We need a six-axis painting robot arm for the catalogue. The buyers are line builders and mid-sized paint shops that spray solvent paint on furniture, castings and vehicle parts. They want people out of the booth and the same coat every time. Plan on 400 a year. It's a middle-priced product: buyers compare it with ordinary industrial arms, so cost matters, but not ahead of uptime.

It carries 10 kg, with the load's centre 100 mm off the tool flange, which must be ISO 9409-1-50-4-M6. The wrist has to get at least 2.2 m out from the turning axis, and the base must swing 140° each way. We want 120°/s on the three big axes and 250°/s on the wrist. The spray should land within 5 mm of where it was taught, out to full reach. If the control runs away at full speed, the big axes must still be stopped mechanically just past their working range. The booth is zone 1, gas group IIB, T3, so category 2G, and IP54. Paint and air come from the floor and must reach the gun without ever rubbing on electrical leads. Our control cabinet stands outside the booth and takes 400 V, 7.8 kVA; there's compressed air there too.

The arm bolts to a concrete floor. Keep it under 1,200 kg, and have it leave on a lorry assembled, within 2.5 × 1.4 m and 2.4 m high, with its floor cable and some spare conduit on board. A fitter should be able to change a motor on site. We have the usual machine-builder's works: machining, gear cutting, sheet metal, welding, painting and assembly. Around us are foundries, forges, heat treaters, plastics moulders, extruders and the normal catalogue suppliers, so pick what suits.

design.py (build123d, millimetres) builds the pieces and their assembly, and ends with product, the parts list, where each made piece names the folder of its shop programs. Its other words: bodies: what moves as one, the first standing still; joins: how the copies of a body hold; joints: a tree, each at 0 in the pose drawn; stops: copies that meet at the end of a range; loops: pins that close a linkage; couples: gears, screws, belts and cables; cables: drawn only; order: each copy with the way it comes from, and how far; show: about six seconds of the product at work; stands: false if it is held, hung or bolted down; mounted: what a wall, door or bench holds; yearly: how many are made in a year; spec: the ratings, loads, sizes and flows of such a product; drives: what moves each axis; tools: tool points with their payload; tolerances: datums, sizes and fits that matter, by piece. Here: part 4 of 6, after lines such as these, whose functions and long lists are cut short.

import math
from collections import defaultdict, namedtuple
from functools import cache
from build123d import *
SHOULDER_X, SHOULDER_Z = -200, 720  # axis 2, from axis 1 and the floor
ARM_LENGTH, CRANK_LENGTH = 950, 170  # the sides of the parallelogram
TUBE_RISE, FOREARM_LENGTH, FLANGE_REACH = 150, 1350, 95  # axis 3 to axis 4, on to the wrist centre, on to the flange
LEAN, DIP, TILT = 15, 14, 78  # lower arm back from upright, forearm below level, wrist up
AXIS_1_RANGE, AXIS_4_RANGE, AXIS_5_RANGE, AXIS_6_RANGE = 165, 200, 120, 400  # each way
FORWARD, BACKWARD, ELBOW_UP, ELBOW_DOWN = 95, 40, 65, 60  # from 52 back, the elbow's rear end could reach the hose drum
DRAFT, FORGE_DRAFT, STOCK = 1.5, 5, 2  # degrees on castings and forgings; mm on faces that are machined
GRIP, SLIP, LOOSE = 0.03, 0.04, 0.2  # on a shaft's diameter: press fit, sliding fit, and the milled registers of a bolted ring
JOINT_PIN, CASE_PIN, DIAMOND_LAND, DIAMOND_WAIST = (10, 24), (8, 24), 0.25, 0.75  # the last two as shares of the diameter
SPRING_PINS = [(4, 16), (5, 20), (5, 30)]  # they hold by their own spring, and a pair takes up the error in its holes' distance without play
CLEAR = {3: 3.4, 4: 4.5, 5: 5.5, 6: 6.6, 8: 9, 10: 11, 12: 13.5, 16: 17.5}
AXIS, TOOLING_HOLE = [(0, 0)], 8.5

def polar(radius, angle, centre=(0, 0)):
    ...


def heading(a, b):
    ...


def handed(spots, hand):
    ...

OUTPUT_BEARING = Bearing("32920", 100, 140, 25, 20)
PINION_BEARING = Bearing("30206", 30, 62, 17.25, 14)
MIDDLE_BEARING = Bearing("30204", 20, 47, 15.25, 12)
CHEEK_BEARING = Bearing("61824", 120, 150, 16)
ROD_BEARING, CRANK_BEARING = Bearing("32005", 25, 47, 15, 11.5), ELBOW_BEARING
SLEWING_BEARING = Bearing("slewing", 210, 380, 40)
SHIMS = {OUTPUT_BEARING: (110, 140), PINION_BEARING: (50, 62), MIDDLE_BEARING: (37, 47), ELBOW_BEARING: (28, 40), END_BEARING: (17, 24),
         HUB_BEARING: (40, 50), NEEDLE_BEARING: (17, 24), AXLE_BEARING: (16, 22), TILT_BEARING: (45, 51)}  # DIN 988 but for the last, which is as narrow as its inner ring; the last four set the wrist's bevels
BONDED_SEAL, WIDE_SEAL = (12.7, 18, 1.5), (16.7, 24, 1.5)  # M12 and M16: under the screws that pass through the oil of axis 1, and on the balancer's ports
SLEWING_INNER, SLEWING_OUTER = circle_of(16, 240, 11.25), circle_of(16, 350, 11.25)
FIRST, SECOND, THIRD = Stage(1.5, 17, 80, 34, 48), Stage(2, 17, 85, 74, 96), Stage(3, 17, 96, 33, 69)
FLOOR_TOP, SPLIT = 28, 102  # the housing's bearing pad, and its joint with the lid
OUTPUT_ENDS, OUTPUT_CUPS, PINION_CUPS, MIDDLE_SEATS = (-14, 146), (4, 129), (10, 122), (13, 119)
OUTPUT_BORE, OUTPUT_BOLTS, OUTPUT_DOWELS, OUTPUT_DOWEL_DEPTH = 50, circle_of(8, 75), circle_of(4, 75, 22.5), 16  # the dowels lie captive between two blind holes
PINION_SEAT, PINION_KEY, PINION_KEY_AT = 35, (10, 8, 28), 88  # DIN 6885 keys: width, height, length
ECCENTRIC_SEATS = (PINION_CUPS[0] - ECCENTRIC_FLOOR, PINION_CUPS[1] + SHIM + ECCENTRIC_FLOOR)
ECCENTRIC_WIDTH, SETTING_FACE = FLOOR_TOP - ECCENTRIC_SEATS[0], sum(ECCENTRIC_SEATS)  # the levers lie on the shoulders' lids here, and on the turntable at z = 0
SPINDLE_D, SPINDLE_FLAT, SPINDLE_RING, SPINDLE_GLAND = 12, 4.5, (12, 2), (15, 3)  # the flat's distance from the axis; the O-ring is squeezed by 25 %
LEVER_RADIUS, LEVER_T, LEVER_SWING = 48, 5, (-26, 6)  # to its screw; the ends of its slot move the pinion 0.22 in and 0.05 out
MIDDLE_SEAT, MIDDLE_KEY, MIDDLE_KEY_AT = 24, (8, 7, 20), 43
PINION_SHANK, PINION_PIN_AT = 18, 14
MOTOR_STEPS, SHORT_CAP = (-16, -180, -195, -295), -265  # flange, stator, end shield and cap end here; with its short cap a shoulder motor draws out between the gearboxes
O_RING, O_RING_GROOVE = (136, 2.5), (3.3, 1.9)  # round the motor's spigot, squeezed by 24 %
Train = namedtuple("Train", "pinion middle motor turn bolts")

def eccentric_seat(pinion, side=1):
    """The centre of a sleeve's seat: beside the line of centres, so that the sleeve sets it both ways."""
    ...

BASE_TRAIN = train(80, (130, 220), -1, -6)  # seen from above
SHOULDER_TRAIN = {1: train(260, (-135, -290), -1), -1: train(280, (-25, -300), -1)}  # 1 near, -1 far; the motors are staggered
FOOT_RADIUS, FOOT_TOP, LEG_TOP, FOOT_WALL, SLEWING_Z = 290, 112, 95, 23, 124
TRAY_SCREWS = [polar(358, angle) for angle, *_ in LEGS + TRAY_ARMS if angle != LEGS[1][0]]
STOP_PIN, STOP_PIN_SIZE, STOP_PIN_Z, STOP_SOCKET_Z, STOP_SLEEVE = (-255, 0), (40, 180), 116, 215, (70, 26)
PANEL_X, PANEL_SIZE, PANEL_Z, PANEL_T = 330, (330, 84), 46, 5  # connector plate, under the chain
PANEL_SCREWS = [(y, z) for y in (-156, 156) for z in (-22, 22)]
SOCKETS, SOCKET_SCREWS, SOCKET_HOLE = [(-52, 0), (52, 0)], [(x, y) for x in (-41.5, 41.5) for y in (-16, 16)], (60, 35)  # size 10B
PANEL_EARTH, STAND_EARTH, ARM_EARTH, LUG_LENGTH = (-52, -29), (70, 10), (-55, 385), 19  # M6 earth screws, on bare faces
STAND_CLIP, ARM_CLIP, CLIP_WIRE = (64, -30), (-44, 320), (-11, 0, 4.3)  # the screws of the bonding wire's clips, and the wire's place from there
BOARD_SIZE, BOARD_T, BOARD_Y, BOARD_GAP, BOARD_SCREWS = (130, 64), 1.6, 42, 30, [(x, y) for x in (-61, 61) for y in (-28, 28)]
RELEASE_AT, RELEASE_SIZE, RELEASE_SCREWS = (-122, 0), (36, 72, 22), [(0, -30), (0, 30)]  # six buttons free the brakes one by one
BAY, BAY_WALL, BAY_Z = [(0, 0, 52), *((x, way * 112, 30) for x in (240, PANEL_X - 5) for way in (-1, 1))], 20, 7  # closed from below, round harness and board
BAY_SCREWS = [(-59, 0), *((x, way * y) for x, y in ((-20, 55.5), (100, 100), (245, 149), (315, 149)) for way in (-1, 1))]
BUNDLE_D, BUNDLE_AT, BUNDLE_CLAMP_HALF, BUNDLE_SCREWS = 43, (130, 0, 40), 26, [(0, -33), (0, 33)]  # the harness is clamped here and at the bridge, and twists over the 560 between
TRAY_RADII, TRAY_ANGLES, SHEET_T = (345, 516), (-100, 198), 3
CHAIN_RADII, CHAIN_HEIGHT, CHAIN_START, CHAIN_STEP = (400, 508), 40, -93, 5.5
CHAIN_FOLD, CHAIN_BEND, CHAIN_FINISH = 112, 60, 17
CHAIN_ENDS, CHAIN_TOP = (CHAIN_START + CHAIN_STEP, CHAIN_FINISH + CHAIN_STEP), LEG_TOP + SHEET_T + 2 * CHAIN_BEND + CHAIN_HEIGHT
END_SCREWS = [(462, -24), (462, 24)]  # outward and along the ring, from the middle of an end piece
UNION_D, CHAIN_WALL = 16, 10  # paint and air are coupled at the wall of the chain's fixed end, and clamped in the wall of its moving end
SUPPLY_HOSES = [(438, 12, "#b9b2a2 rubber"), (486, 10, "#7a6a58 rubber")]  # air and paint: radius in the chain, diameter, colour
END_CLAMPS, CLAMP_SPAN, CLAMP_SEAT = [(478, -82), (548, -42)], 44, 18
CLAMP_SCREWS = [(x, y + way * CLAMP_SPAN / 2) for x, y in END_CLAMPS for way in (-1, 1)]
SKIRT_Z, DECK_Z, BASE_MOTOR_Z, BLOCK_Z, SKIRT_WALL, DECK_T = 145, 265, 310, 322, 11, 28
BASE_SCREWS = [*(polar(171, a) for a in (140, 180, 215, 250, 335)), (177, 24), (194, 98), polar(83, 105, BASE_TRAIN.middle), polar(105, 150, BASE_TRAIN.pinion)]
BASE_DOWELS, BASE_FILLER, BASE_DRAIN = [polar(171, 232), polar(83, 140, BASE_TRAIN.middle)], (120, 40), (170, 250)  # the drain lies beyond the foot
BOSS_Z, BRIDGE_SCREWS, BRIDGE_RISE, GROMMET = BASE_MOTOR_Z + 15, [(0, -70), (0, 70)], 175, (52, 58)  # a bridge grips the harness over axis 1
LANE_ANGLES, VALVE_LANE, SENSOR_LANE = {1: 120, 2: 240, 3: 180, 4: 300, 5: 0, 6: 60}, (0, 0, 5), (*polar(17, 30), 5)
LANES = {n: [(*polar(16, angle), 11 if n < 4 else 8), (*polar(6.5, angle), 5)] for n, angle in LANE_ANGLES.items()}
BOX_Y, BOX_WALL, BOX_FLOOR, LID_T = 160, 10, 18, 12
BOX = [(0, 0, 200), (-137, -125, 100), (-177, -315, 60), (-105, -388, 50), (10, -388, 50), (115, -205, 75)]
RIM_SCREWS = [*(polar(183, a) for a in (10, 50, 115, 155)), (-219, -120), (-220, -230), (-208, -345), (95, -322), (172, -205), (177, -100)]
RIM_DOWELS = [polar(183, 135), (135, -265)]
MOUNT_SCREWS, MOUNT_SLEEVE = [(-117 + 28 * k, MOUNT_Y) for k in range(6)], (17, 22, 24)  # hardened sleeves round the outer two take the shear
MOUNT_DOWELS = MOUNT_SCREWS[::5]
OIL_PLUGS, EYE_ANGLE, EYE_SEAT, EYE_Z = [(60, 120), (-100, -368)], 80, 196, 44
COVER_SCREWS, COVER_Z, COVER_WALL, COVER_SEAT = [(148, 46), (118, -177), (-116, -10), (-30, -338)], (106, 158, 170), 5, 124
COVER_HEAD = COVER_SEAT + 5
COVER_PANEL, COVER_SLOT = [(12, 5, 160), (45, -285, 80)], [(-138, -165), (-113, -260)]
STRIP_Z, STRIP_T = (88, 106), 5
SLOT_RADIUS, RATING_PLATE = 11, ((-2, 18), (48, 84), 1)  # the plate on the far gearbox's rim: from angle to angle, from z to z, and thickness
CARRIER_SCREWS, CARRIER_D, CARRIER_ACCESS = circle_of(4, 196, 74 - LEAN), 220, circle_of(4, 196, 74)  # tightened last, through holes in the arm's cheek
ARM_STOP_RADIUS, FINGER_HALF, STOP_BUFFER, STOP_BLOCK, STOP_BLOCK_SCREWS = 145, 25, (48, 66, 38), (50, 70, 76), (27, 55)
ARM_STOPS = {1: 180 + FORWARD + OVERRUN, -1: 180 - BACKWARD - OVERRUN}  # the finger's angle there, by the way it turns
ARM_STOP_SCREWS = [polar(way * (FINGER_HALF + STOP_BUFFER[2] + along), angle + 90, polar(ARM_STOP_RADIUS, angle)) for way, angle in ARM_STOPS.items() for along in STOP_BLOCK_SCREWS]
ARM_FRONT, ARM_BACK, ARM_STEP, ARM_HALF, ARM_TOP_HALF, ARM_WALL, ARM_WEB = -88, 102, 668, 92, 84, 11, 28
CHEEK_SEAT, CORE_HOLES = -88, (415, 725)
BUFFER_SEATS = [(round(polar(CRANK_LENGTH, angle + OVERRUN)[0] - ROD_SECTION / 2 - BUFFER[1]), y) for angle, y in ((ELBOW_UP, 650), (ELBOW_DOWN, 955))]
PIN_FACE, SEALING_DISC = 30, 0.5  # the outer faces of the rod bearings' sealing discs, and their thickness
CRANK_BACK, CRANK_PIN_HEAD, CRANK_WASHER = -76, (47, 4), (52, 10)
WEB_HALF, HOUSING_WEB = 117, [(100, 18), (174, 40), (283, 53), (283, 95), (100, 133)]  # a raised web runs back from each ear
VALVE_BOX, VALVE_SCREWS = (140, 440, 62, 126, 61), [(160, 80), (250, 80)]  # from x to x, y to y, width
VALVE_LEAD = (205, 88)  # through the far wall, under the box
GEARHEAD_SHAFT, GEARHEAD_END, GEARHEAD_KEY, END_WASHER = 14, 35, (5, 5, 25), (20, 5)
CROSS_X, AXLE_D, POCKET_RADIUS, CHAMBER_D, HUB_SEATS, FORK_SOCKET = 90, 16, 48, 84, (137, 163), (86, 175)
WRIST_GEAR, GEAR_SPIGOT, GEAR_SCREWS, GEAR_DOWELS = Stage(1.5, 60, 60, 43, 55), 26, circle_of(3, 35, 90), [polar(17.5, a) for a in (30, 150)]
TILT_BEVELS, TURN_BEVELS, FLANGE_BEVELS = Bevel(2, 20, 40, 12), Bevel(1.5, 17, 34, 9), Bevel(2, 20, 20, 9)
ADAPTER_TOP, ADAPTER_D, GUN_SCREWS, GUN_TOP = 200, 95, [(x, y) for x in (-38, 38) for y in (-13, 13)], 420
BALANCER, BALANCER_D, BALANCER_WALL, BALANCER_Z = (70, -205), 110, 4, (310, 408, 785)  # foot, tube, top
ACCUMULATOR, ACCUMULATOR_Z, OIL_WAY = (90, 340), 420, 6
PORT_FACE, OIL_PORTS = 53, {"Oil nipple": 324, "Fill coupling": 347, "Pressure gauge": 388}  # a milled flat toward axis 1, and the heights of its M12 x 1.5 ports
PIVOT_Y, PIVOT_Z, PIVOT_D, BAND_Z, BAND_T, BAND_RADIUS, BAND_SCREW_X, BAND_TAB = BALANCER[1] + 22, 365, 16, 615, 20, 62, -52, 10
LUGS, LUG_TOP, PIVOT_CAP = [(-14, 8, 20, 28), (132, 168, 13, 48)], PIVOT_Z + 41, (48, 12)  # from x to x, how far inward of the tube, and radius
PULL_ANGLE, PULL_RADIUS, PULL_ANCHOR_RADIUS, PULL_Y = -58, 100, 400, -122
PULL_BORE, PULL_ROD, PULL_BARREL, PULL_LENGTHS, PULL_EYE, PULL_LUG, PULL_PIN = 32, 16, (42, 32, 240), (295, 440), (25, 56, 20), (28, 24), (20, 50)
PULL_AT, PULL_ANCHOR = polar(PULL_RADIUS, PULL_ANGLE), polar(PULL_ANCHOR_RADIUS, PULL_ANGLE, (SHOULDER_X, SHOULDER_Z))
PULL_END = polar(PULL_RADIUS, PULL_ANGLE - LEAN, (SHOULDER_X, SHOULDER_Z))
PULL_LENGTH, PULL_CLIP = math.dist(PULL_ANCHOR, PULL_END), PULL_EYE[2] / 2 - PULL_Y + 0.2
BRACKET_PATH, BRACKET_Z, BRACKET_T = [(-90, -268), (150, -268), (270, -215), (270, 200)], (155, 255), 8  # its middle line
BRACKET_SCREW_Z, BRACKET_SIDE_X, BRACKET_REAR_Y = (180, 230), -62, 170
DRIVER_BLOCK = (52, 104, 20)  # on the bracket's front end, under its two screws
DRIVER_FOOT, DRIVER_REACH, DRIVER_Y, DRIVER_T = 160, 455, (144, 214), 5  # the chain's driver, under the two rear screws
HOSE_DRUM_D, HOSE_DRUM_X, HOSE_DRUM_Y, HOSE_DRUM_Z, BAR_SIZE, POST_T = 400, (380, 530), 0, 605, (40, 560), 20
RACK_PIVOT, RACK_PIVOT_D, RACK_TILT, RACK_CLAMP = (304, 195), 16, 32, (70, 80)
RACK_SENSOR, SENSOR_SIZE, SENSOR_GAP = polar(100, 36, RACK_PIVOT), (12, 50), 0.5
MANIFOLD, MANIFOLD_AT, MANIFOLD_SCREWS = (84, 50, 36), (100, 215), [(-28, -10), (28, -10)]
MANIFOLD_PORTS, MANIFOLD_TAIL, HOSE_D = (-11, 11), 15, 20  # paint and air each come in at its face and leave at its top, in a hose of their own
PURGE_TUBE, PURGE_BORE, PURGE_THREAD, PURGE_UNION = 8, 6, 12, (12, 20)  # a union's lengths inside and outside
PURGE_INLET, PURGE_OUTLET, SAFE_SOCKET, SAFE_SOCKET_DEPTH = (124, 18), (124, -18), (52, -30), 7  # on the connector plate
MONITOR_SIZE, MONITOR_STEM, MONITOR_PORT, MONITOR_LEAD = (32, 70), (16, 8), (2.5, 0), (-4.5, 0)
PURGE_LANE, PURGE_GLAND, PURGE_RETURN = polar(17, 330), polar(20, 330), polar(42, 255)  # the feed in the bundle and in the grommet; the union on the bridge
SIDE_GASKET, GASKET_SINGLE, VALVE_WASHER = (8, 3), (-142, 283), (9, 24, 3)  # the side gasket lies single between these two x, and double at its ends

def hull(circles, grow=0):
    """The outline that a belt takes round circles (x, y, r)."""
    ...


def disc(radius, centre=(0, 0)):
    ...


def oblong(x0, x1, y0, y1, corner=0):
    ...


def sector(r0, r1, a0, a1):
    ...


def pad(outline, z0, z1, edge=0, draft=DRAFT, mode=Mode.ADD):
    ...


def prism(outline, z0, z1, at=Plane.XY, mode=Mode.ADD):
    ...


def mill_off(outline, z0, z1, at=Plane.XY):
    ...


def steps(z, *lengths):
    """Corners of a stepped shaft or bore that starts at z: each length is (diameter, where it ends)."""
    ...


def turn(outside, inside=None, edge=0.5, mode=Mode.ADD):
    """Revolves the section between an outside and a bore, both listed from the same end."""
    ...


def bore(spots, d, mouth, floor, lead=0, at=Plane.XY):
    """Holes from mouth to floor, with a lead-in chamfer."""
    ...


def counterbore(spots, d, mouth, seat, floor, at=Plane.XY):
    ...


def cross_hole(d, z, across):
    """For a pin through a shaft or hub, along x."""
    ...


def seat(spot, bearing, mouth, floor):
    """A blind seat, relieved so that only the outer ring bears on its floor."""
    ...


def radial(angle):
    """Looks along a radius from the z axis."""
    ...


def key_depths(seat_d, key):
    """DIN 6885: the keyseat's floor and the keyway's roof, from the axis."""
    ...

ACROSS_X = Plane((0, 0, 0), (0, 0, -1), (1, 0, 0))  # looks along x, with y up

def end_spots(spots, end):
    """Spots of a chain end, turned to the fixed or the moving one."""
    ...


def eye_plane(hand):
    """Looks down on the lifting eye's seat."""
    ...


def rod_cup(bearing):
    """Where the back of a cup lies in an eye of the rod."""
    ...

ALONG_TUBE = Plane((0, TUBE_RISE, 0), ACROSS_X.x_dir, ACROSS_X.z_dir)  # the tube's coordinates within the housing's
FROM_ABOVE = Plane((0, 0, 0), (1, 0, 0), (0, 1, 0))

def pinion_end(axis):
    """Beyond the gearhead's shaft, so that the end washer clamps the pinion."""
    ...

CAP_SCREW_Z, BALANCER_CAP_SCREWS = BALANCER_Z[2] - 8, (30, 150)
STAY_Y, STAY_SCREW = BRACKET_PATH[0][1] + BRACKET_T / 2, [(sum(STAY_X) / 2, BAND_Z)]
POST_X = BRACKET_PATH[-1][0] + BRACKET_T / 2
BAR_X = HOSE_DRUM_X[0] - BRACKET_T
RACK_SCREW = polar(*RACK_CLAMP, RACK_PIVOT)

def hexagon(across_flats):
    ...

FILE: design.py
def make_port_fitting(*body):
    """Screws into an M12 x 1.5 port of the balancer; body: its steps above the hexagon."""
    with BuildPart() as fitting:
        turn(steps(-10, (12, 1), *body), steps(-10, (OIL_WAY, 0))[:2] + [(0, 0), (0, body[-1][1])])
        prism(hexagon(19), 0, 7)
    return fitting.part


def make_manifold():
    """Its back lies on z = 0; its inlets point along z, and its outlets along y."""
    wide, high, deep = MANIFOLD
    with BuildPart() as block:
        prism(oblong(-wide / 2, wide / 2, -high / 2, high / 2, 2), 0, deep)
        for x, (_, inlet, _) in zip(MANIFOLD_PORTS, SUPPLY_HOSES):
            prism(disc(inlet / 2 - 1, (x, 0)), deep, deep + MANIFOLD_TAIL)
            prism(disc(HOSE_D / 2 - 1, (x, deep / 2)), -high / 2, -high / 2 - MANIFOLD_TAIL, Plane.XZ)
        bore(MANIFOLD_SCREWS, 8, 0, 14)
    return block.part


def make_rack_sensor():
    """Its face lies on z = 0, and its plug toward z."""
    d, length = SENSOR_SIZE
    with BuildPart() as sensor:
        turn(steps(0, (d, length - 10), (d - 2, length)))
    return sensor.part


def make_sensor_nut():
    with BuildPart() as nut:
        prism(hexagon(17), 0, 4)
        bore(AXIS, SENSOR_SIZE[0], 4, 0)
    return nut.part


def make_brake_release():
    wide, high, deep = RELEASE_SIZE
    with BuildPart() as unit:
        prism(oblong(-wide / 2, wide / 2, -high / 2, high / 2, 4), 0, 4)
        prism(oblong(-wide / 2, wide / 2, 11 - high / 2, high / 2 - 11, 4), 4, deep)
        extrude([Pos(0, 0, deep) * disc(5.5, (x, y)) for x in (-8, 8) for y in (-16, 0, 16)], 3)
        bore(RELEASE_SCREWS, CLEAR[4], 4, 0)
    return unit.part


def make_bundle_clamp():
    """Its two halves are drawn closed; the harness runs along x."""
    with BuildPart() as clamp:
        prism(oblong(-11, 11, -42, 42, 3), -BUNDLE_CLAMP_HALF, BUNDLE_CLAMP_HALF)
        bore(AXIS, BUNDLE_D, -11, 11, at=Plane.YZ)
        counterbore(BUNDLE_SCREWS, 6, -BUNDLE_CLAMP_HALF, 8 - BUNDLE_CLAMP_HALF, BUNDLE_CLAMP_HALF)
    return clamp.part


def make_pivot_cap():
    d, high = PIVOT_CAP
    with BuildPart() as cap:
        turn(steps(0, (d, high)), [(PIVOT_D / 2, 0), (PIVOT_D / 2, high - 2), (0, high - 2), (0, high)], 2)
    return cap.part


def make_oil_plug():
    """DIN 906, M16 x 1.5: it seals in its taper thread, and sits flush."""
    with BuildPart() as plug:
        turn(steps(-10, (16, 0)), edge=0.9)
        mill_off(hexagon(8), -5, 0)
    return plug.part


def make_earth_lug():
    """Its wire leaves along x."""
    with BuildPart() as lug:
        prism(hull([(0, 0, 6), (13, 0, 2)]), 0, 1)
        prism(disc(2.8, (0, 2.9)), 12, LUG_LENGTH, Plane.YZ)
        bore(AXIS, 6.4, 1, 0)
    return lug.part


def make_wire_clip():
    """About its screw; its wire runs along y."""
    x, _, z = CLIP_WIRE
    with BuildPart() as clip:
        prism(oblong(x, 6, -6, 6), 0, 1.6)
        prism(disc(z - 0.1, (x, z)), -6, 6, Plane.XZ)
        bore([(x, z)], 4, -6, 6, at=Plane.XZ)
        bore(AXIS, 5.3, 1.6, 0)
    return clip.part


def make_eye_bolt():
    """DIN 580, M12."""
    with BuildPart() as eye:
        turn(steps(-20.5, (12, 0), (30, 8)), edge=1)
        with Locations(Pos(0, 0, 26) * Rot(0, 90, 0)):
            Torus(21, 6)
    return eye.part


def make_shoulder_screw():
    """ISO 7379, 16 x 20, M12."""
    with BuildPart() as screw:
        turn(steps(-18, (12, 0), (RACK_PIVOT_D - SLIP, POST_T), (24, 31)))
        mill_off(hexagon(8), 25, 31)
    return screw.part


def make_standoff():
    with BuildPart() as post:
        prism(hexagon(5.5), 0, BOARD_GAP)
        bore(AXIS, 3, 0, 10)
        bore(AXIS, 3, BOARD_GAP, BOARD_GAP - 10)
    return post.part


def make_socket():
    """A heavy rectangular connector in its bulkhead housing, size 10B."""
    with BuildPart() as socket:
        prism(oblong(-46.5, 46.5, -21.5, 21.5, 4), 0, 4)
        prism(oblong(-35, 35, -21.5, 21.5, 4), 4, 29)
        mill_off(oblong(-31, 31, -17, 17, 2), 14, 29)
        bore([(x, y) for x in range(-20, 21, 8) for y in (-9, 0, 9)], 4, 14, 6)
        bore(SOCKET_SCREWS, CLEAR[4], 4, 0)
    return socket.part

def make_safe_socket():
    """An M12 socket, screwed in from outside."""
    with BuildPart() as socket:
        turn(steps(-SAFE_SOCKET_DEPTH, (PURGE_THREAD, 14)))
        prism(hexagon(14), 0, 4)
        bore(AXIS, 8, 14, 6)
    return socket.part


def make_purge_monitor():
    """The air comes in through its stem, beside its lead, and leaves sideways."""
    (d, length), (thread_d, stem) = MONITOR_SIZE, MONITOR_STEM
    with BuildPart() as monitor:
        turn(steps(-stem, (thread_d, 8), (d, length)))
        prism(hexagon(24), 0, 8)
        bore([MONITOR_PORT], PURGE_TUBE, -stem, length - 5)
        cross_hole(PURGE_BORE, length - 10, d + 2)
    return monitor.part


CHAIN_FACES = [Plane.XZ.rotated((0, 0, angle)).shift_origin((0, 0, z)) for angle, z in ((CHAIN_START, 0), (CHAIN_FINISH, 2 * CHAIN_BEND))]
UNIONS = [(radius, CHAIN_HEIGHT / 2) for radius, *_ in SUPPLY_HOSES]


def make_cable_chain(end):
    """An energy chain for circular travel, from its fixed end (0) or its moving end (1) to the middle of its bend.
    Each link has two side plates, and every second one a bar above and below."""
    (inner, outer), start, floor, half = CHAIN_RADII, CHAIN_ENDS[end] - CHAIN_STEP, 2 * CHAIN_BEND * end, CHAIN_HEIGHT / 2
    top, posts, fold, middle = floor + CHAIN_HEIGHT, end_spots(END_SCREWS, end), radial(CHAIN_FOLD), 45 if end else -45
    joints = [start + k * CHAIN_STEP for k in range(math.ceil((CHAIN_FOLD - start) / CHAIN_STEP))]
    gaps = [sector(r0, r1, a - 0.35, a + 0.35) for a in joints[2:] for r0, r1 in ((inner - 1, inner + 3), (outer - 3, outer + 1))]
    gaps += [sector(inner + 9, outer - 9, a - 1.1, a + 1.1) for a in joints[2::2]]
    arc = lambda depth, angle: Pos(0, CHAIN_BEND + half) * sector(CHAIN_BEND - depth, CHAIN_BEND + depth, middle - angle, middle + angle)
    with BuildPart() as chain:
        prism(sector(inner, outer, start, CHAIN_FOLD), floor, top)
        mill_off(sector(inner + 8, outer - 8, start - 1, CHAIN_FOLD + 1), floor + 5, top - 5)
        extrude([Pos(0, 0, floor) * gap for gap in gaps], CHAIN_HEIGHT, dir=(0, 0, 1), mode=Mode.SUBTRACT)
        extrude([Pos(0, 0, top) * sector(inner + 24, outer - 30, a - 1.9, a + 1.9) for a in joints[3:-1:2]], -2, mode=Mode.SUBTRACT)
        prism(arc(half, 45), inner, outer, fold)
        mill_off(arc(half - 5, 45) + arc(half + 1, 8), inner + 8, outer - 8, fold)
        prism(oblong(inner + 1, outer - 1, 0, CHAIN_HEIGHT), -CHAIN_WALL, 0, CHAIN_FACES[end])
        for spot, (_, hose, _) in zip(UNIONS, SUPPLY_HOSES):
            bore([spot], hose if end else UNION_D, 0, -CHAIN_WALL, at=CHAIN_FACES[end])
        extrude([Pos(0, 0, floor + 4) * disc(8, spot) for spot in posts], CHAIN_HEIGHT - 8)
        bore(posts, CLEAR[8], top, floor)
    return chain.part


def make_hose_clamp():
    """Its back is rounded and its screws are sunk: at its longest, the chain's upper run may glide over it."""
    with BuildPart() as clamp:
        prism(oblong(-13, 13, -53, 53, 3), 0, 26)
        prism(oblong(-53, 53, -20, 26, 10), -13, 13, Plane.YZ, Mode.INTERSECT)
        for y in (-40, 0, 40):
            bore([(y, 13)], 20, -13, 13, at=Plane.YZ)
        counterbore([(0, way * CLAMP_SPAN / 2) for way in (-1, 1)], 6, 26, CLAMP_SEAT, 0)
    return clamp.part


def make_harness_grommet():
    """A rubber insert, which seals round each lead and grips it."""
    seat_d, collar = GROMMET
    with BuildPart() as grommet:
        turn(steps(-6, (seat_d + 2, SHEET_T), (collar, SHEET_T + 3)))
        for x, y, lead in [*(lane for pair in LANES.values() for lane in pair), VALVE_LANE, SENSOR_LANE, (*PURGE_GLAND, PURGE_TUBE)]:
            bore([(x, y)], lead, SHEET_T + 3, -6)
    return grommet.part


def make_valve_box():
    """In the elbow housing's coordinates."""
    x0, x1, y0, y1, width = VALVE_BOX
    with BuildPart() as box:
        prism(oblong(x0, x1, y0, y1, 4), -WEB_HALF - width, -WEB_HALF)
        counterbore(VALVE_SCREWS, 8, -WEB_HALF - width, -WEB_HALF - 15, -WEB_HALF)
        bore([VALVE_LEAD], VALVE_WASHER[1] + 2, -WEB_HALF, -WEB_HALF - 2)
        prism(disc(VALVE_WASHER[0] / 2, VALVE_LEAD), -WEB_HALF - 2, -88)  # its M8 socket, which lies inside the purged housing
    return box.part


def make_swivel_elbow():
    """On a solid post, which holds the air hose clear of the cap; its hose tails point along -y and x."""
    with BuildPart() as fitting:
        turn(steps(-10, (12, 0), (22, 14), (13, 60), (20, 80), (13, 118)))
        prism(oblong(-13, 13, -13, 13, 3), 114, 140)
        for y0, y1, radius in ((13, 30, 8), (30, 42, 14), (42, 85, 12)):
            prism(disc(radius, (0, 127)), y0, y1, Plane.XZ)
        prism(disc(7, (0, 127)), 13, 38, Plane.YZ)
    return fitting.part


def make_spray_gun():
    """An automatic gun on its holder, in the tool flange's coordinates."""
    rows = [(ADAPTER_TOP + 8, 28, 40), (ADAPTER_TOP + 70, 30, 46), (ADAPTER_TOP + 140, 20, 40), (GUN_TOP - 30, 17, 30)]
    with BuildPart() as gun:
        turn(steps(ADAPTER_TOP, (ADAPTER_D, ADAPTER_TOP + 8)))
        add(Solid.make_loft([oblong(-x, x, -y * 0.7, y, 6).outer_wire().translate((0, 0, z)) for z, x, y in rows], ruled=True))
        turn([(16, GUN_TOP - 30), (16, GUN_TOP - 12), (11, GUN_TOP - 4), (3, GUN_TOP - 4), (2, GUN_TOP)])  # air cap and nozzle
        prism(disc(7, (0, GUN_TOP - 20)), 0, 118, Plane.XZ)  # paint inlet
        prism(disc(5, (0, GUN_TOP - 60)), 0, 60, Plane.XZ)  # air inlet
        bore(GUN_SCREWS, CLEAR[6], ADAPTER_TOP + 8, ADAPTER_TOP)
    return gun.part


def make_slot_plug():
    """About its middle, along x; its lip lies on z = 0."""
    half = math.dist(*COVER_SLOT) / 2
    ends = [(way * half, 0, SLOT_RADIUS) for way in (-1, 1)]
    with BuildPart() as plug:
        prism(hull(ends, 0.2), -COVER_WALL, 0)
        pad(hull(ends, 1.5), 0, 2, 1)
        bore([(way * 0.75 * half, 0) for way in (-1, 0, 1)], 9, 2, 1)
    return plug.part


def make_rating_plate():
    """It lies on the far housing's drafted rim."""
    angles, heights, thickness = RATING_PLATE
    rim = [(BOX[0][2] - (SPLIT + STOCK - z) * math.tan(math.radians(DRAFT)), z) for z in heights]
    with BuildPart() as plate:
        turn([(r + thickness, z) for r, z in rim], rim, 0)
        prism(sector(100, 300, *(180 - angle for angle in angles[::-1])), 0, SPLIT, mode=Mode.INTERSECT)
    return plate.part


def make_seam_strip():
    with BuildPart() as strip:
        prism(hull(BOX, STRIP_T), *STRIP_Z)
        mill_off(hull(BOX), *STRIP_Z)
    return strip.part


# ================================================================ where the pieces stand, and the order in which they go together
def frame(origin=(0, 0, 0), x=(1, 0, 0), z=(0, 0, 1)):
    return Plane(origin, x, z).location


def spun(angle):
    return Rot(0, 0, angle)


def at_spots(base, spots, z, turned=Location()):
    return [base * Pos(*spot, z) * turned for spot in spots]


def point(base, *local):
    return [round(v, 3) for v in (base * Pos(*local)).position]


def direction(base, *local):
    return [round(v, 6) for v in (base * Pos(*local)).position - base.position]


WORLD, OVER, ALONG_X, ALONG_Y = Location(), Rot(180, 0, 0), Plane.YZ.location, Plane.XZ.location
SIDE = frame((SHOULDER_X, 0, SHOULDER_Z), z=(0, -1, 0))
BASE = frame((0, 0, BASE_MOTOR_Z), z=(0, 0, -1))
GEARBOX = {hand: frame((SHOULDER_X, -hand * BOX_Y, SHOULDER_Z), (hand, 0, 0), (0, -hand, 0)) for hand in (1, -1)}
ARM, CRANK = SIDE * spun(-LEAN), SIDE * spun(DIP)
ROD = CRANK * Pos(CRANK_LENGTH, 0) * spun(-LEAN - DIP)
UPPER = ARM * Pos(0, ARM_LENGTH) * spun(LEAN + DIP)
TAIL, TUBE, HOOD = UPPER * Pos(CRANK_LENGTH, 0), UPPER * ALONG_TUBE.location, UPPER * FROM_ABOVE.location
WRIST = UPPER * Pos(-FOREARM_LENGTH, TUBE_RISE)
CENTRE = TUBE * Pos(0, 0, -FOREARM_LENGTH)
YOKE = WRIST * frame(x=(*polar(1, 90 - TILT), 0), z=(*polar(1, 180 - TILT), 0))
PANEL, CYLINDER, CHAIN = Pos(PANEL_X, 0, PANEL_Z) * ALONG_X, Pos(*BALANCER), Pos(0, 0, LEG_TOP + SHEET_T)
CHAIN_END = CHAIN * spun(CHAIN_ENDS[0]) * Pos(0, 0, CHAIN_HEIGHT)
BOARD = PANEL * Pos(BOARD_Y, 0, -BOARD_GAP) * OVER
PULL = ALONG_Y * Pos(*PULL_ANCHOR, -PULL_Y) * spun(heading(PULL_ANCHOR, PULL_END) - 90) * FROM_ABOVE.location  # z toward the rod, y away from the viewer
MANIFOLD_FACE, CROSS = Pos(POST_X, *MANIFOLD_AT) * ALONG_X, Pos(CROSS_X, 0)
SENSOR = Pos(0, HOSE_DRUM_Y) * ALONG_Y * Pos(*RACK_SENSOR, -POST_T / 2 - SENSOR_GAP) * OVER
OIL_SEATS = {fitting: CYLINDER * radial(90).location * Pos(0, z, PORT_FACE) for fitting, z in OIL_PORTS.items()} | {"Burst disc": CYLINDER * Pos(0, 0, BALANCER_Z[0]) * OVER}
EARTHS = {"foot": PANEL * Pos(*PANEL_EARTH) * OVER * spun(180), "stand": Pos(*STAND_EARTH, BOSS_Z) * spun(-90), "lower arm": ARM * ACROSS_X.location * Pos(*ARM_EARTH, ARM_WEB + 4) * spun(-90)}
CLIPS = {"stand": Pos(*STAND_CLIP, BOSS_Z) * spun(180), "lower arm": ARM * ACROSS_X.location * Pos(*ARM_CLIP, ARM_WEB + 4)}
UP, DOWN, REARWARD, FORWARDS, NEAR_SIDE, FAR_SIDE = [0, 0, 1], [0, 0, -1], [1, 0, 0], [-1, 0, 0], [0, -1, 0], [0, 1, 0]

PLACES, BODIES, JOINS, JOINTS, COUPLES = defaultdict(list), defaultdict(list), [], [], []
SCREWS = {"Screw": "ISO4762", "Button screw": "ISO7380", "Countersunk screw": "ISO10642"}  # cap screws are of class 12.9; all without a nut go into tapped holes with thread locker


def place(piece, body, *places):
    """Puts copies of a piece on a body, and names them."""
    names = [f"{piece}-{len(PLACES[piece]) + k + 1}" for k in range(len(places))]
    PLACES[piece] += places
    BODIES[body] += names
    return names


def copies(piece, shape):
    return [at * shape for at in PLACES[piece]]


def hinge(name, on, at, moves=None, **more):
    """A hinge about the z of a frame."""
    JOINTS.append({"name": name, "type": "hinge", "on": on, "moves": moves or name, "at": point(at), "axis": direction(at, 0, 0, 1), **more})


def couple(follows, drive, ratio, between, **more):
    COUPLES.append({"follows": follows, "drive": drive, "ratio": ratio, "between": between, **more})


def in_mesh(turned, teeth, toward, mate_teeth, mate_toward=None):
    """How far a gear is turned to mesh with one that is turned already; toward: where each has the other."""
    mate_toward = toward + 180 if mate_toward is None else mate_toward
    return (mate_toward - (180 - teeth * (toward - turned)) / mate_teeth) % (360 / mate_teeth)


class Bench:
    """The steps in which an assembly goes together."""

    def __init__(self):
        self.steps = []

    def step(self, names, way=None, travel=80, **more):
        self.steps.append({"put": names, **({"from": way, "travel": travel} if way else {}), **more})

    def put(self, piece, body, places, way=None, travel=80, to=None, how="press"):
        names = place(piece, body, *(places if isinstance(places, list) else [places]))
        self.step(names, way, travel)
        JOINS.extend([name, to, how] for name in names if to)
        return names[0]

    def fix(self, piece, body, places, travel=40, to=None):
        """Small pieces that come in along their own z."""
        return self.put(piece, body, places, direction(places[0], 0, 0, 1), travel, to)

    def screws(self, d, length, body, places, kind="Screw"):
        self.fix(f"{kind} M{d}x{length}", body, places, length + 2 * d)

    def dowels(self, d, length, body, middles, to=None):
        self.fix(f"{'Spring pin' if (d, length) in SPRING_PINS else 'Dowel'} {d}x{length}", body, [at * Pos(0, 0, -length / 2) for at in middles], length + 5, to)

    def joint_pins(self, face, spots, to, size=JOINT_PIN, body="stand"):
        """A round dowel and a diamond pin in a gearbox's joint face."""
        self.dowels(*size, body, [face * Pos(*spots[0])], to)
        self.fix("Diamond pin {}x{}".format(*size), body, [face * Pos(*spots[1]) * spun(heading(*spots))], 30, to)

    def shim(self, bearing, body, at, way):
        self.put("Shim {}x{}".format(*SHIMS[bearing]), body, at, way, 90)

    def earth(self, body):
        """An end of the bonding wire."""
        for piece, at, d, thickness in (("Earth lug", EARTHS[body], 6, 1), ("Wire clip", CLIPS[body], 5, 1.6)):
            self.fix(piece, body, [at], 15)
            self.screws(d, 12, body, [at * Pos(0, 0, thickness)], "Button screw")

    def bearing(self, bearing, at, housing, shaft, way, travel=60):
        """housing and shaft: the body and the copy that take each ring."""
        rings = [*place(f"Outer ring {bearing.name}", housing[0], at), *place(f"Inner ring {bearing.name}", shaft[0], at)]
        JOINS.extend([ring, copy, "press"] for ring, (_, copy) in zip(rings, (housing, shaft)) if copy)
        self.step(rings, way, travel)
        return rings

    def cup(self, bearing, body, at, seat):
        """A taper roller bearing comes apart: its cup is pressed into the seat, and its cone onto the journal, with no force on the rollers."""
        self.put(f"Outer ring {bearing.name}", body, at, direction(at, 0, 0, 1), 60, seat)

    def cone(self, bearing, body, at, journal):
        self.put(f"Inner ring {bearing.name}", body, at, direction(at, 0, 0, -1), 60, journal)

    def take(self, name, bench, way=None, travel=80, **more):
        self.steps.append({"group": name, "steps": bench.steps})
        self.step([f"@{name}"], way, travel, **more)


def next_copy(piece):
    return f"{piece}-{len(PLACES[piece]) + 1}"


class GearTrain:
    """The three spur stages and the motor of one of axes 1 to 3."""

    def __init__(self, axis, base, shafts, turned, joint, body):
        self.name, self.base, self.shafts, self.body = f"axis {axis}", base, shafts, body
        pinion = in_mesh(turned, THIRD.wheel, heading((0, 0), shafts.pinion), THIRD.pinion)
        middle = in_mesh(pinion, SECOND.wheel, heading(shafts.pinion, shafts.middle), SECOND.pinion)
        rotor = in_mesh(middle, FIRST.wheel, heading(shafts.middle, shafts.motor), FIRST.pinion)
        self.output, self.pinion, self.middle, self.rotor = (base * Pos(*at) * spun(a) for at, a in zip([(0, 0), *shafts[:3]], (turned, pinion, middle, rotor)))
        self.up, self.down = direction(base, 0, 0, 1), direction(base, 0, 0, -1)
        self.open = self.down if axis == 1 else self.up  # the side on which the setting lever lies
        self.spindle = base * Pos(*eccentric_seat(shafts.pinion)) * spun(heading((0, 0), shafts.pinion) - 90)
        self.bodies = [f"{self.name} {shaft}" for shaft in ("pinion shaft", "middle shaft", "rotor")]
        self.copies = [next_copy(piece) for piece in ("Output wheel", "Output pinion shaft", "Second wheel", "Middle pinion shaft", "First wheel", "Motor pinion")]
        for k, (shaft, at, stage) in enumerate(zip(self.bodies, (self.pinion, self.middle, self.rotor), (THIRD, SECOND, FIRST))):
            hinge(shaft, "stand", at)
            couple(shaft, [joint, *self.bodies][k], -stage.wheel / stage.pinion, [self.copies[2 * k + 1], self.copies[2 * k]])

    def bearing_at(self, k, end):
        """A bearing of the pinion shaft (0), the middle shaft (1) or the output wheel (2): end 0 is on the motor's side."""
        at, backs = [(self.pinion, PINION_CUPS), (self.middle, MIDDLE_SEATS), (self.output, OUTPUT_CUPS)][k]
        return at * Pos(0, 0, backs[end]) * (OVER if end else WORLD)

    def sleeve(self, bench, end):
        """An eccentric sleeve of the output pinion, with its cup; the shim lies at the end away from the motor."""
        group = Bench()
        sleeve = group.put("Eccentric sleeve", "stand", self.spindle * Pos(0, 0, ECCENTRIC_SEATS[end]) * (OVER if end else WORLD))
        if end:
            group.shim(PINION_BEARING, "stand", self.pinion * Pos(0, 0, PINION_CUPS[1]), self.down)
        group.cup(PINION_BEARING, "stand", self.bearing_at(0, end), sleeve)
        bench.take(f"{self.name} sleeve {end + 1}", group, self.down, 60)

    def middle_cup(self, bench, end, housing):
        if end:
            bench.shim(MIDDLE_BEARING, "stand", self.middle * Pos(0, 0, MIDDLE_SEATS[1]), self.down)
        bench.cup(MIDDLE_BEARING, "stand", self.bearing_at(1, end), housing)

    def setting(self, bench):
        """Goes into the shut box: the spindle turns the first sleeve until it finds the second."""
        spindle = self.spindle * Pos(0, 0, SETTING_FACE) * OVER if self.name == "axis 1" else self.spindle
        face = spindle * Pos(0, 0, SETTING_FACE)
        bench.fix("Setting spindle", "stand", [spindle], 150)
        bench.fix("Spindle ring", "stand", [face * Pos(0, 0, -SPINDLE_GLAND[1] / 2)], 20)
        bench.put("Setting lever", "stand", self.spindle * Pos(0, 0, -LEVER_T if self.name == "axis 1" else SETTING_FACE), self.open, 20)
        bench.screws(6, 16, "stand", [face * Pos(LEVER_RADIUS, 0, LEVER_T)])

    def shaft(self, k, ends):
        """A pinion shaft with its key and wheel, and the cones at those ends: each is pressed on while the shaft's other end stands on the anvil."""
        shaft, wheel, bearing, at, seat_d, key, key_at, side = [("Output pinion shaft", "Second wheel", PINION_BEARING, self.pinion, PINION_SEAT, PINION_KEY, PINION_KEY_AT, self.up),
                                                                ("Middle pinion shaft", "First wheel", MIDDLE_BEARING, self.middle, MIDDLE_SEAT, MIDDLE_KEY, MIDDLE_KEY_AT, self.down)][k]
        group, body = Bench(), self.bodies[k]
        copy = group.put(shaft, body, at)
        group.put("Key {}x{}x{}".format(*key), body, at * Pos(key_depths(seat_d, key)[0], 0, key_at), direction(at, 1, 0, 0), 20, copy)
        group.put(wheel, body, at, side, 70, copy)
        for end in ends:
            group.cone(bearing, body, self.bearing_at(k, end), copy)
        return group

    def stand_shafts(self, bench):
        """Both intermediate shafts go into their cups from the motor's side; the second wheel slides in sideways under the first."""
        away = heading(self.shafts.middle, self.shafts.pinion)
        self.sleeve(bench, 1)
        bench.take(self.bodies[1], self.shaft(1, (1, 0)), self.down, 140)
        bench.take(self.bodies[0], self.shaft(0, (1,)), path=[direction(self.base, *move) for move in ((0, 0, -18), (*polar(50, away), -6), (0, 0, -120))])

    def last_cone(self, bench):
        """It overhangs the output wheel's teeth, so it follows the wheel: warmed to 120 C, it drops onto its journal."""
        bench.cone(PINION_BEARING, self.bodies[0], self.bearing_at(0, 0), self.copies[1])
        self.sleeve(bench, 0)

    def motor(self, bench, plug):
        """plug: how far the motor is turned on its four screws, to face its leads."""
        group, body, self.motor_at = Bench(), self.bodies[2], self.base * Pos(*self.shafts.motor) * spun(self.shafts.turn + plug)
        fixed = [name for part in MOTOR_PARTS for name in place(f"Main motor {part}", "stand", self.motor_at)]
        fixed += place("Main motor cap" if self.name == "axis 1" else "Shoulder motor cap", "stand", self.motor_at)
        self.drive = [fixed[1], *place("Main motor rotor", body, self.rotor)]
        group.step(fixed + self.drive[1:])
        group.put("O-ring", "stand", self.motor_at * Pos(0, 0, -O_RING_GROOVE[1] / 2), self.up, 30)
        group.put("Motor pinion", body, self.rotor, self.up, 50)
        group.dowels(5, 30, body, [self.rotor * Pos(0, 0, PINION_PIN_AT) * ALONG_X], self.drive[1])
        bench.take(f"{self.name} motor", group, self.down, 70)
        bench.screws(10, 30, "stand", at_spots(self.base, self.shafts.bolts, MOTOR_STEPS[0], OVER))


MOTOR_PARTS, GEAR_MOTOR_PARTS = ("flange", "stator", "end shield", "brake", "resolver", "plug"), ("gearhead", "stator", "brake", "resolver")
TRAINS = {}


def fit_foot(line):
    line.put("Foot", "foot", WORLD)
    line.put("Bundle clamp", "foot", Pos(*BUNDLE_AT), DOWN)
    line.screws(6, 55, "foot", at_spots(Pos(*BUNDLE_AT), BUNDLE_SCREWS, 8 - BUNDLE_CLAMP_HALF, OVER))
    panel = Bench()
    panel.put("Connector plate", "foot", PANEL)
    posts = [(x + BOARD_Y, y) for x, y in BOARD_SCREWS]
    panel.put("Standoff", "foot", at_spots(PANEL, posts, -BOARD_GAP), FORWARDS, 20)
    panel.screws(3, 10, "foot", at_spots(PANEL, posts, PANEL_T))
    panel.put("Measuring board", "foot", BOARD, FORWARDS, 20)
    panel.screws(3, 10, "foot", at_spots(BOARD, BOARD_SCREWS, BOARD_T))
    for piece, at in zip(("Power socket", "Signal socket"), at_spots(PANEL, SOCKETS, PANEL_T)):
        panel.put(piece, "foot", at, REARWARD, 20)
        panel.screws(4, 10, "foot", at_spots(at, SOCKET_SCREWS, 4))
    release = PANEL * Pos(*RELEASE_AT, PANEL_T)
    panel.put("Brake release", "foot", release, REARWARD, 20)
    panel.screws(4, 10, "foot", at_spots(release, RELEASE_SCREWS, 4))
    for piece, spot in (("Purge union", PURGE_INLET), ("Purge monitor", PURGE_OUTLET), ("Safe socket", SAFE_SOCKET)):  # with thread sealant
        panel.fix(piece, "foot", at_spots(PANEL, [spot], PANEL_T), 20)
    panel.screws(6, 16, "foot", at_spots(PANEL, [PANEL_EARTH], PANEL_T), "Button screw")
    panel.fix("Earth lug", "foot", [EARTHS["foot"]], 15)
    panel.fix("Nut M6", "foot", [EARTHS["foot"] * Pos(0, 0, 1)], 15)
    line.take("connector plate", panel, REARWARD)
    line.screws(6, 16, "foot", at_spots(PANEL, PANEL_SCREWS, PANEL_T), "Button screw")
    line.put("Bay cover", "foot", Pos(0, 0, BAY_Z - SHEET_T), DOWN, 20)  # it and the connector plate lie on sealant
    line.screws(5, 12, "foot", at_spots(WORLD, BAY_SCREWS, BAY_Z - SHEET_T, OVER), "Button screw")
    line.put("Chain tray", "foot", Pos(0, 0, LEG_TOP), UP, 100)
    line.screws(8, 16, "foot", at_spots(WORLD, TRAY_SCREWS, LEG_TOP + SHEET_T), "Button screw")
    line.bearing(SLEWING_BEARING, Pos(0, 0, SLEWING_Z), ("foot", None), ("stand", None), UP)
    line.screws(12, 45, "foot", at_spots(WORLD, SLEWING_OUTER, SLEWING_Z + SLEWING_BEARING.width - 13))


def fit_turntable(line):
    flip = lambda spots: [(x, -y) for x, y in spots]
    hinge("axis 1", "foot", WORLD, "stand", range=[-AXIS_1_RANGE, AXIS_1_RANGE])
    gears = TRAINS[1] = GearTrain(1, BASE, Train(*flip(BASE_TRAIN[:3]), -BASE_TRAIN.turn, flip(BASE_TRAIN.bolts)), 0, "axis 1", "foot")
    plate = Bench()
    plate.put("Bearing plate", "stand", BASE)
    plate.fix("Oil plug", "stand", at_spots(BASE, flip([BASE_DRAIN]), SPLIT + 20))
    plate.put("Shaft seal", "stand", BASE * Pos(0, 0, SPLIT + 17) * OVER, UP, 40, "Bearing plate-1")
    plate.joint_pins(BASE * Pos(0, 0, SPLIT) * OVER, BASE_DOWELS, "Bearing plate-1")
    gears.middle_cup(plate, 1, "Bearing plate-1")
    line.take("bearing plate", plate, UP)
    line.fix("Bonded seal", "stand", at_spots(BASE, SLEWING_INNER, SPLIT + 14, OVER), 20)
    line.screws(12, 55, "stand", at_spots(BASE, SLEWING_INNER, SPLIT + 14 - BONDED_SEAL[2], OVER))
    gears.stand_shafts(line)
    line.dowels(10, 30, "foot", at_spots(gears.output, OUTPUT_DOWELS, OUTPUT_ENDS[1], OVER))
    line.put("Output wheel", "foot", gears.output, UP, 160)  # on flange sealant, which keeps the purge air in
    line.screws(12, 180, "foot", at_spots(gears.output, OUTPUT_BOLTS, OUTPUT_ENDS[0], OVER))
    line.put("Harness liner", "foot", gears.output, UP, 170, gears.copies[0])
    gears.last_cone(line)
    table = Bench()
    table.put("Turntable", "stand", WORLD)
    table.put("Shaft seal", "stand", BASE * Pos(0, 0, -9), DOWN, 40, "Turntable-1")
    gears.middle_cup(table, 0, "Turntable-1")
    pin = table.put("Stop pin", "stand", Pos(*STOP_PIN, STOP_PIN_Z), DOWN, 160, "Turntable-1")
    table.put("Stop sleeve", "stand", Pos(*STOP_PIN, SKIRT_Z - STOP_SLEEVE[1]), DOWN, 40, pin)
    line.take("turntable", table, UP, 220)  # the joint faces of all three gearboxes take flange sealant
    line.earth("stand")
    line.screws(10, 110, "stand", at_spots(WORLD, BASE_SCREWS, BASE_MOTOR_Z - 7))
    line.fix("Oil plug", "stand", [Pos(*BASE_FILLER, BASE_MOTOR_Z - 3)])
    gears.setting(line)
    gears.motor(line, -90)


def fit_bridge(line):
    bridge = Pos(0, 0, BOSS_Z + BRIDGE_RISE)
    line.put("Harness tube", "stand", Pos(0, 0, BOSS_Z), UP, 30)  # on sealant at both ends
    line.put("Spacer sleeve", "stand", at_spots(WORLD, BRIDGE_SCREWS, BOSS_Z), UP, 20)
    line.put("Harness bridge", "stand", bridge, UP, 20)
    line.screws(8, 190, "stand", at_spots(bridge, BRIDGE_SCREWS, SHEET_T))
    line.put("Harness grommet", "stand", bridge, UP, 20, "Harness bridge-1")
    line.fix("Purge union", "stand", at_spots(bridge, [PURGE_RETURN], SHEET_T), 20)

def fit_gearbox(line, hand):
    """The train is built up on the lid, and the housing is lowered over it."""
    axis, side, body, joint, turned = {1: (2, "Near", "lower arm", "axis 2", -LEAN), -1: (3, "Far", "crank", "crank", -DIP)}[hand]
    base, box, case, output = GEARBOX[hand], Bench(), Bench(), Bench()
    gears = TRAINS[axis] = GearTrain(axis, base, SHOULDER_TRAIN[hand], turned, joint, body)
    spots = lambda row, z, turned=WORLD: at_spots(base, handed(row, hand), z, turned)
    housing, lid, wheel = case.put(f"{side} gear housing", "stand", base), box.put(f"{side} gear lid", "stand", base), output.put("Output wheel", body, gears.output)
    box.put("Shaft seal", "stand", base * Pos(0, 0, OUTPUT_CUPS[1] + 13) * OVER, gears.down, 60, lid)
    box.shim(OUTPUT_BEARING, "stand", base * Pos(0, 0, OUTPUT_CUPS[1]), gears.down)
    case.put("Shaft seal", "stand", base * Pos(0, 0, -9), gears.up, 60, housing)
    case.joint_pins(base * Pos(0, 0, SPLIT), handed(RIM_DOWELS, hand), housing)
    for end, bench, half in ((1, box, lid), (0, case, housing)):
        bench.cup(OUTPUT_BEARING, "stand", gears.bearing_at(2, end), half)
        output.cone(OUTPUT_BEARING, body, gears.bearing_at(2, end), wheel)
        gears.middle_cup(bench, end, half)
    gears.stand_shafts(box)
    box.take(f"{gears.name} output wheel", output, gears.down, 160)
    gears.last_cone(box)
    box.take(f"{side.lower()} housing", case, gears.down, 140)
    box.fix("Oil plug", "stand", spots(OIL_PLUGS, SPLIT + LID_T))
    box.screws(8, 25, "stand", spots(RIM_SCREWS, SPLIT + LID_T - 1))
    gears.setting(box)
    box.dowels(10, 30, body, at_spots(gears.output, OUTPUT_DOWELS, OUTPUT_ENDS[0], OVER))
    box.fix("Eye bolt", "stand", [base * eye_plane(hand).location * spun(90)])  # lifts its gearbox, not the robot
    if hand < 0:
        blocks = [SIDE * spun(angle) * frame((ARM_STOP_RADIUS, way * (FINGER_HALF + STOP_BUFFER[2]), STOP_BLOCK[0] / 2 - BOX_Y), (0, 0, 1), (0, way, 0)) for way, angle in ARM_STOPS.items()]
        for k, block in enumerate(blocks):
            padded = Bench()
            padded.put("Stop block", "stand", block)
            padded.fix("Stop buffer", "stand", [block * OVER], 20)
            box.take(f"arm stop {k + 1}", padded, gears.down, 30)
        box.screws(16, 50, "stand", spots(ARM_STOP_SCREWS, 20 - STOP_BLOCK[0], OVER))
        box.put("Rating plate", "stand", base, REARWARD, 20, housing, "glue")
        box.put("Bearing carrier", "stand", base, gears.down)
        box.screws(10, 35, "stand", spots(CARRIER_SCREWS, -22, OVER))  # left loose until the arm has centred the carrier
    gears.motor(box, 0 if hand > 0 else 180)
    line.fix("Locating sleeve", "stand", spots(MOUNT_DOWELS, -MOUNT_SLEEVE[2] / 2), 30, "Turntable-1")
    line.take(f"{side.lower()} gearbox", box, gears.up, 350)
    line.screws(16, 150, "stand", spots(MOUNT_SCREWS, SPLIT + LID_T - 1))


def close_gearbox(line, hand):
    side, gears, base = *{1: ("Near", TRAINS[2]), -1: ("Far", TRAINS[3])}[hand], GEARBOX[hand]
    line.screws(12, 180, gears.body, at_spots(gears.output, OUTPUT_BOLTS, OUTPUT_ENDS[1]))
    line.put("Seam strip", "stand", base if hand > 0 else base * Pos(0, 0, sum(STRIP_Z)) * Rot(0, 180, 0), gears.up, 90, f"{side} gear housing-1", "glue")
    line.put(f"{side} oval cover", "stand", base, gears.up)
    line.fix("Screw M8x16", "stand", at_spots(base, handed(COVER_SCREWS, hand), COVER_HEAD), 60)
    start, end = handed(COVER_SLOT, hand)
    line.fix("Slot plug", "stand", [base * Pos(*start, COVER_Z[1]) * spun(heading(start, end)) * Pos(math.dist(start, end) / 2, 0)], 20, f"{side} oval cover-1")


def crank_and_rod():
    """Built up on the crank's pin, while the crank lies on the anvil."""
    link, rod, name = Bench(), Bench(), CRANK_BEARING.name
    seats, discs = ([side * Pos(0, 0, z) for side in (ROD * OVER, ROD)] for z in (rod_cup(CRANK_BEARING), PIN_FACE - SEALING_DISC))
    eye = rod.put("Rod", "rod", ROD)
    for at in seats:
        rod.cup(CRANK_BEARING, "rod", at, eye)
    link.put("Crank", "crank", CRANK)
    pin = link.put("Crank pin", "crank", ROD, FAR_SIDE, 120, "Crank-1")
    link.put(f"Sealing disc {name}", "crank", discs[0], NEAR_SIDE)
    link.put(f"Inner ring {name}", "crank", seats[0], NEAR_SIDE, to=pin)
    link.put("Crank spacer", "crank", ROD, NEAR_SIDE)
    link.take("rod", rod, NEAR_SIDE)
    link.put(f"Inner ring {name}", "crank", seats[1], NEAR_SIDE, to=pin)
    link.put(f"Sealing disc {name}", "crank", discs[1], NEAR_SIDE)
    link.fix("Crank washer", "crank", [ROD * Pos(0, 0, PIN_FACE)], 20)
    link.screws(12, 30, "crank", [ROD * Pos(0, 0, PIN_FACE + CRANK_WASHER[1])], "Countersunk screw")
    return link


def fit_pull_cylinder(line):
    rod = PULL * Pos(0, 0, PULL_LENGTH)
    hinge("balancer swing", "stand", PULL * ALONG_Y, "barrel")
    JOINTS.append({"name": "balancer", "type": "slide", "on": "barrel", "moves": "piston", "at": point(rod), "axis": direction(PULL, 0, 0, 1)})
    line.step([*place("Balancer barrel", "barrel", PULL), *place("Balancer rod", "piston", rod)], UP, 80)
    line.dowels(*PULL_PIN, "stand", [PULL * ALONG_Y * OVER])  # the set screw holds it
    line.fix("Set screw", "stand", [Pos(PULL_ANCHOR[0] + PULL_PIN[0] / 2 + 16, PULL_Y, PULL_ANCHOR[1]) * ALONG_X], 25)


def fit_shoulder(line):
    hinge("axis 2", "stand", SIDE, "lower arm", range=[LEAN - BACKWARD, LEAN + FORWARD], after={"rack": RACK_TILT})  # the drives have no power until the rack leans back
    hinge("crank", "stand", SIDE * OVER)
    hinge("rod", "crank", ROD)
    fit_pull_cylinder(line)
    fit_bridge(line)
    fit_gearbox(line, 1)
    arm = Bench()
    arm.put("Lower arm", "lower arm", ARM)
    arm.fix("Buffer", "lower arm", [ARM * ACROSS_X.location * Pos(0, y, x) for x, y in BUFFER_SEATS])
    arm.earth("lower arm")
    arm.fix("Balancer pin", "lower arm", [ARM * Pos(*PULL_AT)], 40, "Lower arm-1")
    line.take("lower arm", arm, FAR_SIDE, 40)
    line.step(place("Circlip", "lower arm", ARM * Pos(*PULL_AT, PULL_CLIP)), path=[direction(ARM, 0, 0, 6), direction(ARM, 150, 0, 0)])
    JOINS.append(["Circlip-1", "Balancer pin-1", "snap"])
    line.take("crank and rod", crank_and_rod(), path=[direction(ARM, 0, 0, 66), direction(CRANK, 260, 0, 0)])
    line.bearing(CHEEK_BEARING, ARM * Pos(0, 0, CHEEK_SEAT) * OVER, ("lower arm", "Lower arm-1"), ("stand", None), FAR_SIDE)
    fit_gearbox(line, -1)
    close_gearbox(line, 1)
    close_gearbox(line, -1)


def fit_balancer(line):
    """The accumulator is charged with nitrogen; then oil is pumped in at the coupling and bled at the cylinder, until the gauge shows 150 bar with the arm upright.
    The same coupling lets the oil down before any work on the balancer."""
    unit = Bench()
    unit.put("Balancer base", "stand", CYLINDER)
    unit.put("Balancer tube", "stand", CYLINDER, UP, 30, "Balancer base-1", "weld")
    unit.put("Balancer band", "stand", Pos(0, 0, BAND_Z), UP, 240, "Balancer tube-1", "weld")
    for fitting, port in OIL_SEATS.items():
        unit.fix("Bonded seal", "stand", [port], 10)
        unit.fix(fitting, "stand", [port * Pos(0, 0, BONDED_SEAL[2])], 20)
    unit.put("Accumulator seal", "stand", CYLINDER * Pos(0, 0, ACCUMULATOR_Z), UP, 400)
    unit.put("Accumulator", "stand", CYLINDER * Pos(0, 0, ACCUMULATOR_Z + WIDE_SEAL[2]), UP, 400)
    unit.put("Balancer cap", "stand", CYLINDER, UP, 30)
    for angle in BALANCER_CAP_SCREWS:
        unit.screws(5, 12, "stand", [CYLINDER * radial(angle).location * Pos(0, CAP_SCREW_Z, BALANCER_D / 2)], "Button screw")
    line.take("balancer", unit, UP, 120)
    pin = Pos(LUGS[1][1] - 2, PIVOT_Y, PIVOT_Z) * ALONG_X
    line.fix("Dowel 16x200", "stand", [pin * Pos(0, 0, PIVOT_CAP[1] - 2 - 200)], 220, "Turntable-1")
    line.fix("Pivot cap", "stand", [pin], 20, "Dowel 16x200-1")
    line.screws(8, 25, "stand", [Pos(BAND_SCREW_X, BAND_TAB - BOX_Y, BAND_Z) * ALONG_Y * OVER], "Countersunk screw")


def fit_hose_drum(line):
    bracket, rack, bar = Bench(), Bench(), lambda x: Pos(x, HOSE_DRUM_Y, HOSE_DRUM_Z) * ALONG_X
    post, stay = (Pos(0, y) * ALONG_Y for y in (HOSE_DRUM_Y, STAY_Y))
    hinge("rack", "stand", post * Pos(*RACK_PIVOT) * OVER, range=[0, RACK_TILT], holds_by=["Screw M16x40-1", "Rack lug-1"])
    bracket.put("Rear bracket", "stand", WORLD)
    bracket.put("Rack lug", "stand", post * Pos(0, 0, -1.5 * POST_T), REARWARD, 30, "Rear bracket-1", "weld")
    bracket.put("Balancer stay", "stand", stay, UP, 30, "Rear bracket-1", "weld")
    bracket.put("Manifold", "stand", MANIFOLD_FACE, REARWARD, 30)
    bracket.screws(8, 20, "stand", at_spots(MANIFOLD_FACE, MANIFOLD_SCREWS, -BRACKET_T, OVER))
    line.take("rear bracket", bracket, [0.7071, -0.7071, 0], 60)
    side = Pos(BRACKET_SIDE_X, BRACKET_PATH[0][1] - BRACKET_T / 2) * ALONG_Y
    line.fix("Driver block", "stand", [side * Pos(0, sum(BRACKET_SCREW_Z) / 2)], 20)
    line.screws(12, 45, "stand", at_spots(side, [(0, z) for z in BRACKET_SCREW_Z], DRIVER_BLOCK[2]))
    line.put("Chain driver", "stand", WORLD, REARWARD, 30)
    line.screws(12, 30, "stand", [Pos(POST_X + DRIVER_T, BRACKET_REAR_Y, z) * ALONG_X for z in BRACKET_SCREW_Z])
    line.screws(8, 20, "stand", at_spots(stay, STAY_SCREW, BRACKET_T))
    rack.put("Post", "rack", post)
    rack.put("Drum bar", "rack", bar(BAR_X), REARWARD, 30, "Post-1", "weld")
    rack.put("Drum spacer", "rack", bar(HOSE_DRUM_X[0]), REARWARD, 30, "Drum bar-1", "weld")
    rack.put("Hose drum", "rack", bar(HOSE_DRUM_X[0]), REARWARD, 30, "Drum bar-1", "weld")
    rack.put("Drum bar", "rack", bar(HOSE_DRUM_X[1]), REARWARD, 30)
    rack.screws(12, 190, "rack", [bar(HOSE_DRUM_X[1] + BRACKET_T)])
    rack.fix("Nut M12", "rack", [bar(BAR_X) * OVER], 25)
    line.take("hose rack", rack, REARWARD, 120)
    line.fix("Shoulder screw", "stand", [post * Pos(*RACK_PIVOT, -POST_T / 2)], 50)
    line.fix("Screw M16x40", "rack", [post * Pos(*RACK_SCREW, -1.5 * POST_T) * OVER], 45)
    line.fix("Rack sensor", "stand", [SENSOR], 30)
    line.fix("Sensor nut", "stand", [SENSOR * Pos(0, 0, POST_T - SENSOR_GAP)], 40)


def fit_chain(line):
    """It takes paint and air from the foot to the turntable, clear of all electrics, and lifts aside over the floor bolts."""
    plate = Bench()
    # The lower run stands with the foot and the upper run turns with the stand; the links that roll from one to the other stay where they are drawn
    line.step([*place("Cable chain", "foot", CHAIN), *place("Cable chain upper run", "stand", CHAIN)], direction(spun(CHAIN_ENDS[1]), 1, 0, 0), 800)
    line.fix("Bulkhead union", "foot", at_spots(CHAIN * CHAIN_FACES[0].location, UNIONS, 0), 30)
    plate.put("Chain end plate", "foot", CHAIN_END)
    plate.put("Hose clamp", "foot", at_spots(CHAIN_END, END_CLAMPS, SHEET_T), UP)
    plate.screws(6, 30, "foot", at_spots(CHAIN_END, CLAMP_SCREWS, SHEET_T + CLAMP_SEAT))
    plate.fix("Nut M6", "foot", at_spots(CHAIN_END, CLAMP_SCREWS, 0, OVER), 15)
    line.take("chain end plate", plate, UP)
    for end, body, length, head, nut in ((0, "foot", 60, CHAIN_END.position.Z + SHEET_T, LEG_TOP), (1, "stand", 55, CHAIN_TOP + DRIVER_T, CHAIN_TOP - CHAIN_HEIGHT)):
        line.screws(8, length, body, at_spots(WORLD, end_spots(END_SCREWS, end), head), "Button screw")
        line.fix("Nut M8", body, at_spots(WORLD, end_spots(END_SCREWS, end), nut, OVER), 20)


REAR_END, FRONT_END = direction(TUBE, 0, 0, 1), direction(TUBE, 0, 0, -1)
IDLER_TURNED = in_mesh(0, FLANGE_BEVELS.pinion, 270, FLANGE_BEVELS.wheel, 180 - TILT)
CROSS_TURNED = {n: in_mesh(turned, WRIST_GEAR.wheel, 0, WRIST_GEAR.pinion) for n, turned in {5: TILT - 90, 6: IDLER_TURNED}.items()}
SHAFT_TURNED = {4: 0, 5: in_mesh(CROSS_TURNED[5], TILT_BEVELS.wheel, 0, TILT_BEVELS.pinion, 0), 6: in_mesh(CROSS_TURNED[6], TURN_BEVELS.wheel, 0, TURN_BEVELS.pinion, 180)}
WRIST_DRIVES = {}


def fit_pinion(bench, axis, at):
    """It slides onto its key, so that the motor comes out forward when the end screw is undone."""
    body, end = f"axis {axis} gearhead", at * Pos(0, 0, pinion_end(axis))
    bench.put(f"Axis {axis} pinion", body, at, REAR_END, 90)
    bench.fix("End washer", body, [end], 20)
    bench.screws(5, {4: 16, 5: 25, 6: 55}[axis], body, [end * Pos(0, 0, END_WASHER[1])])
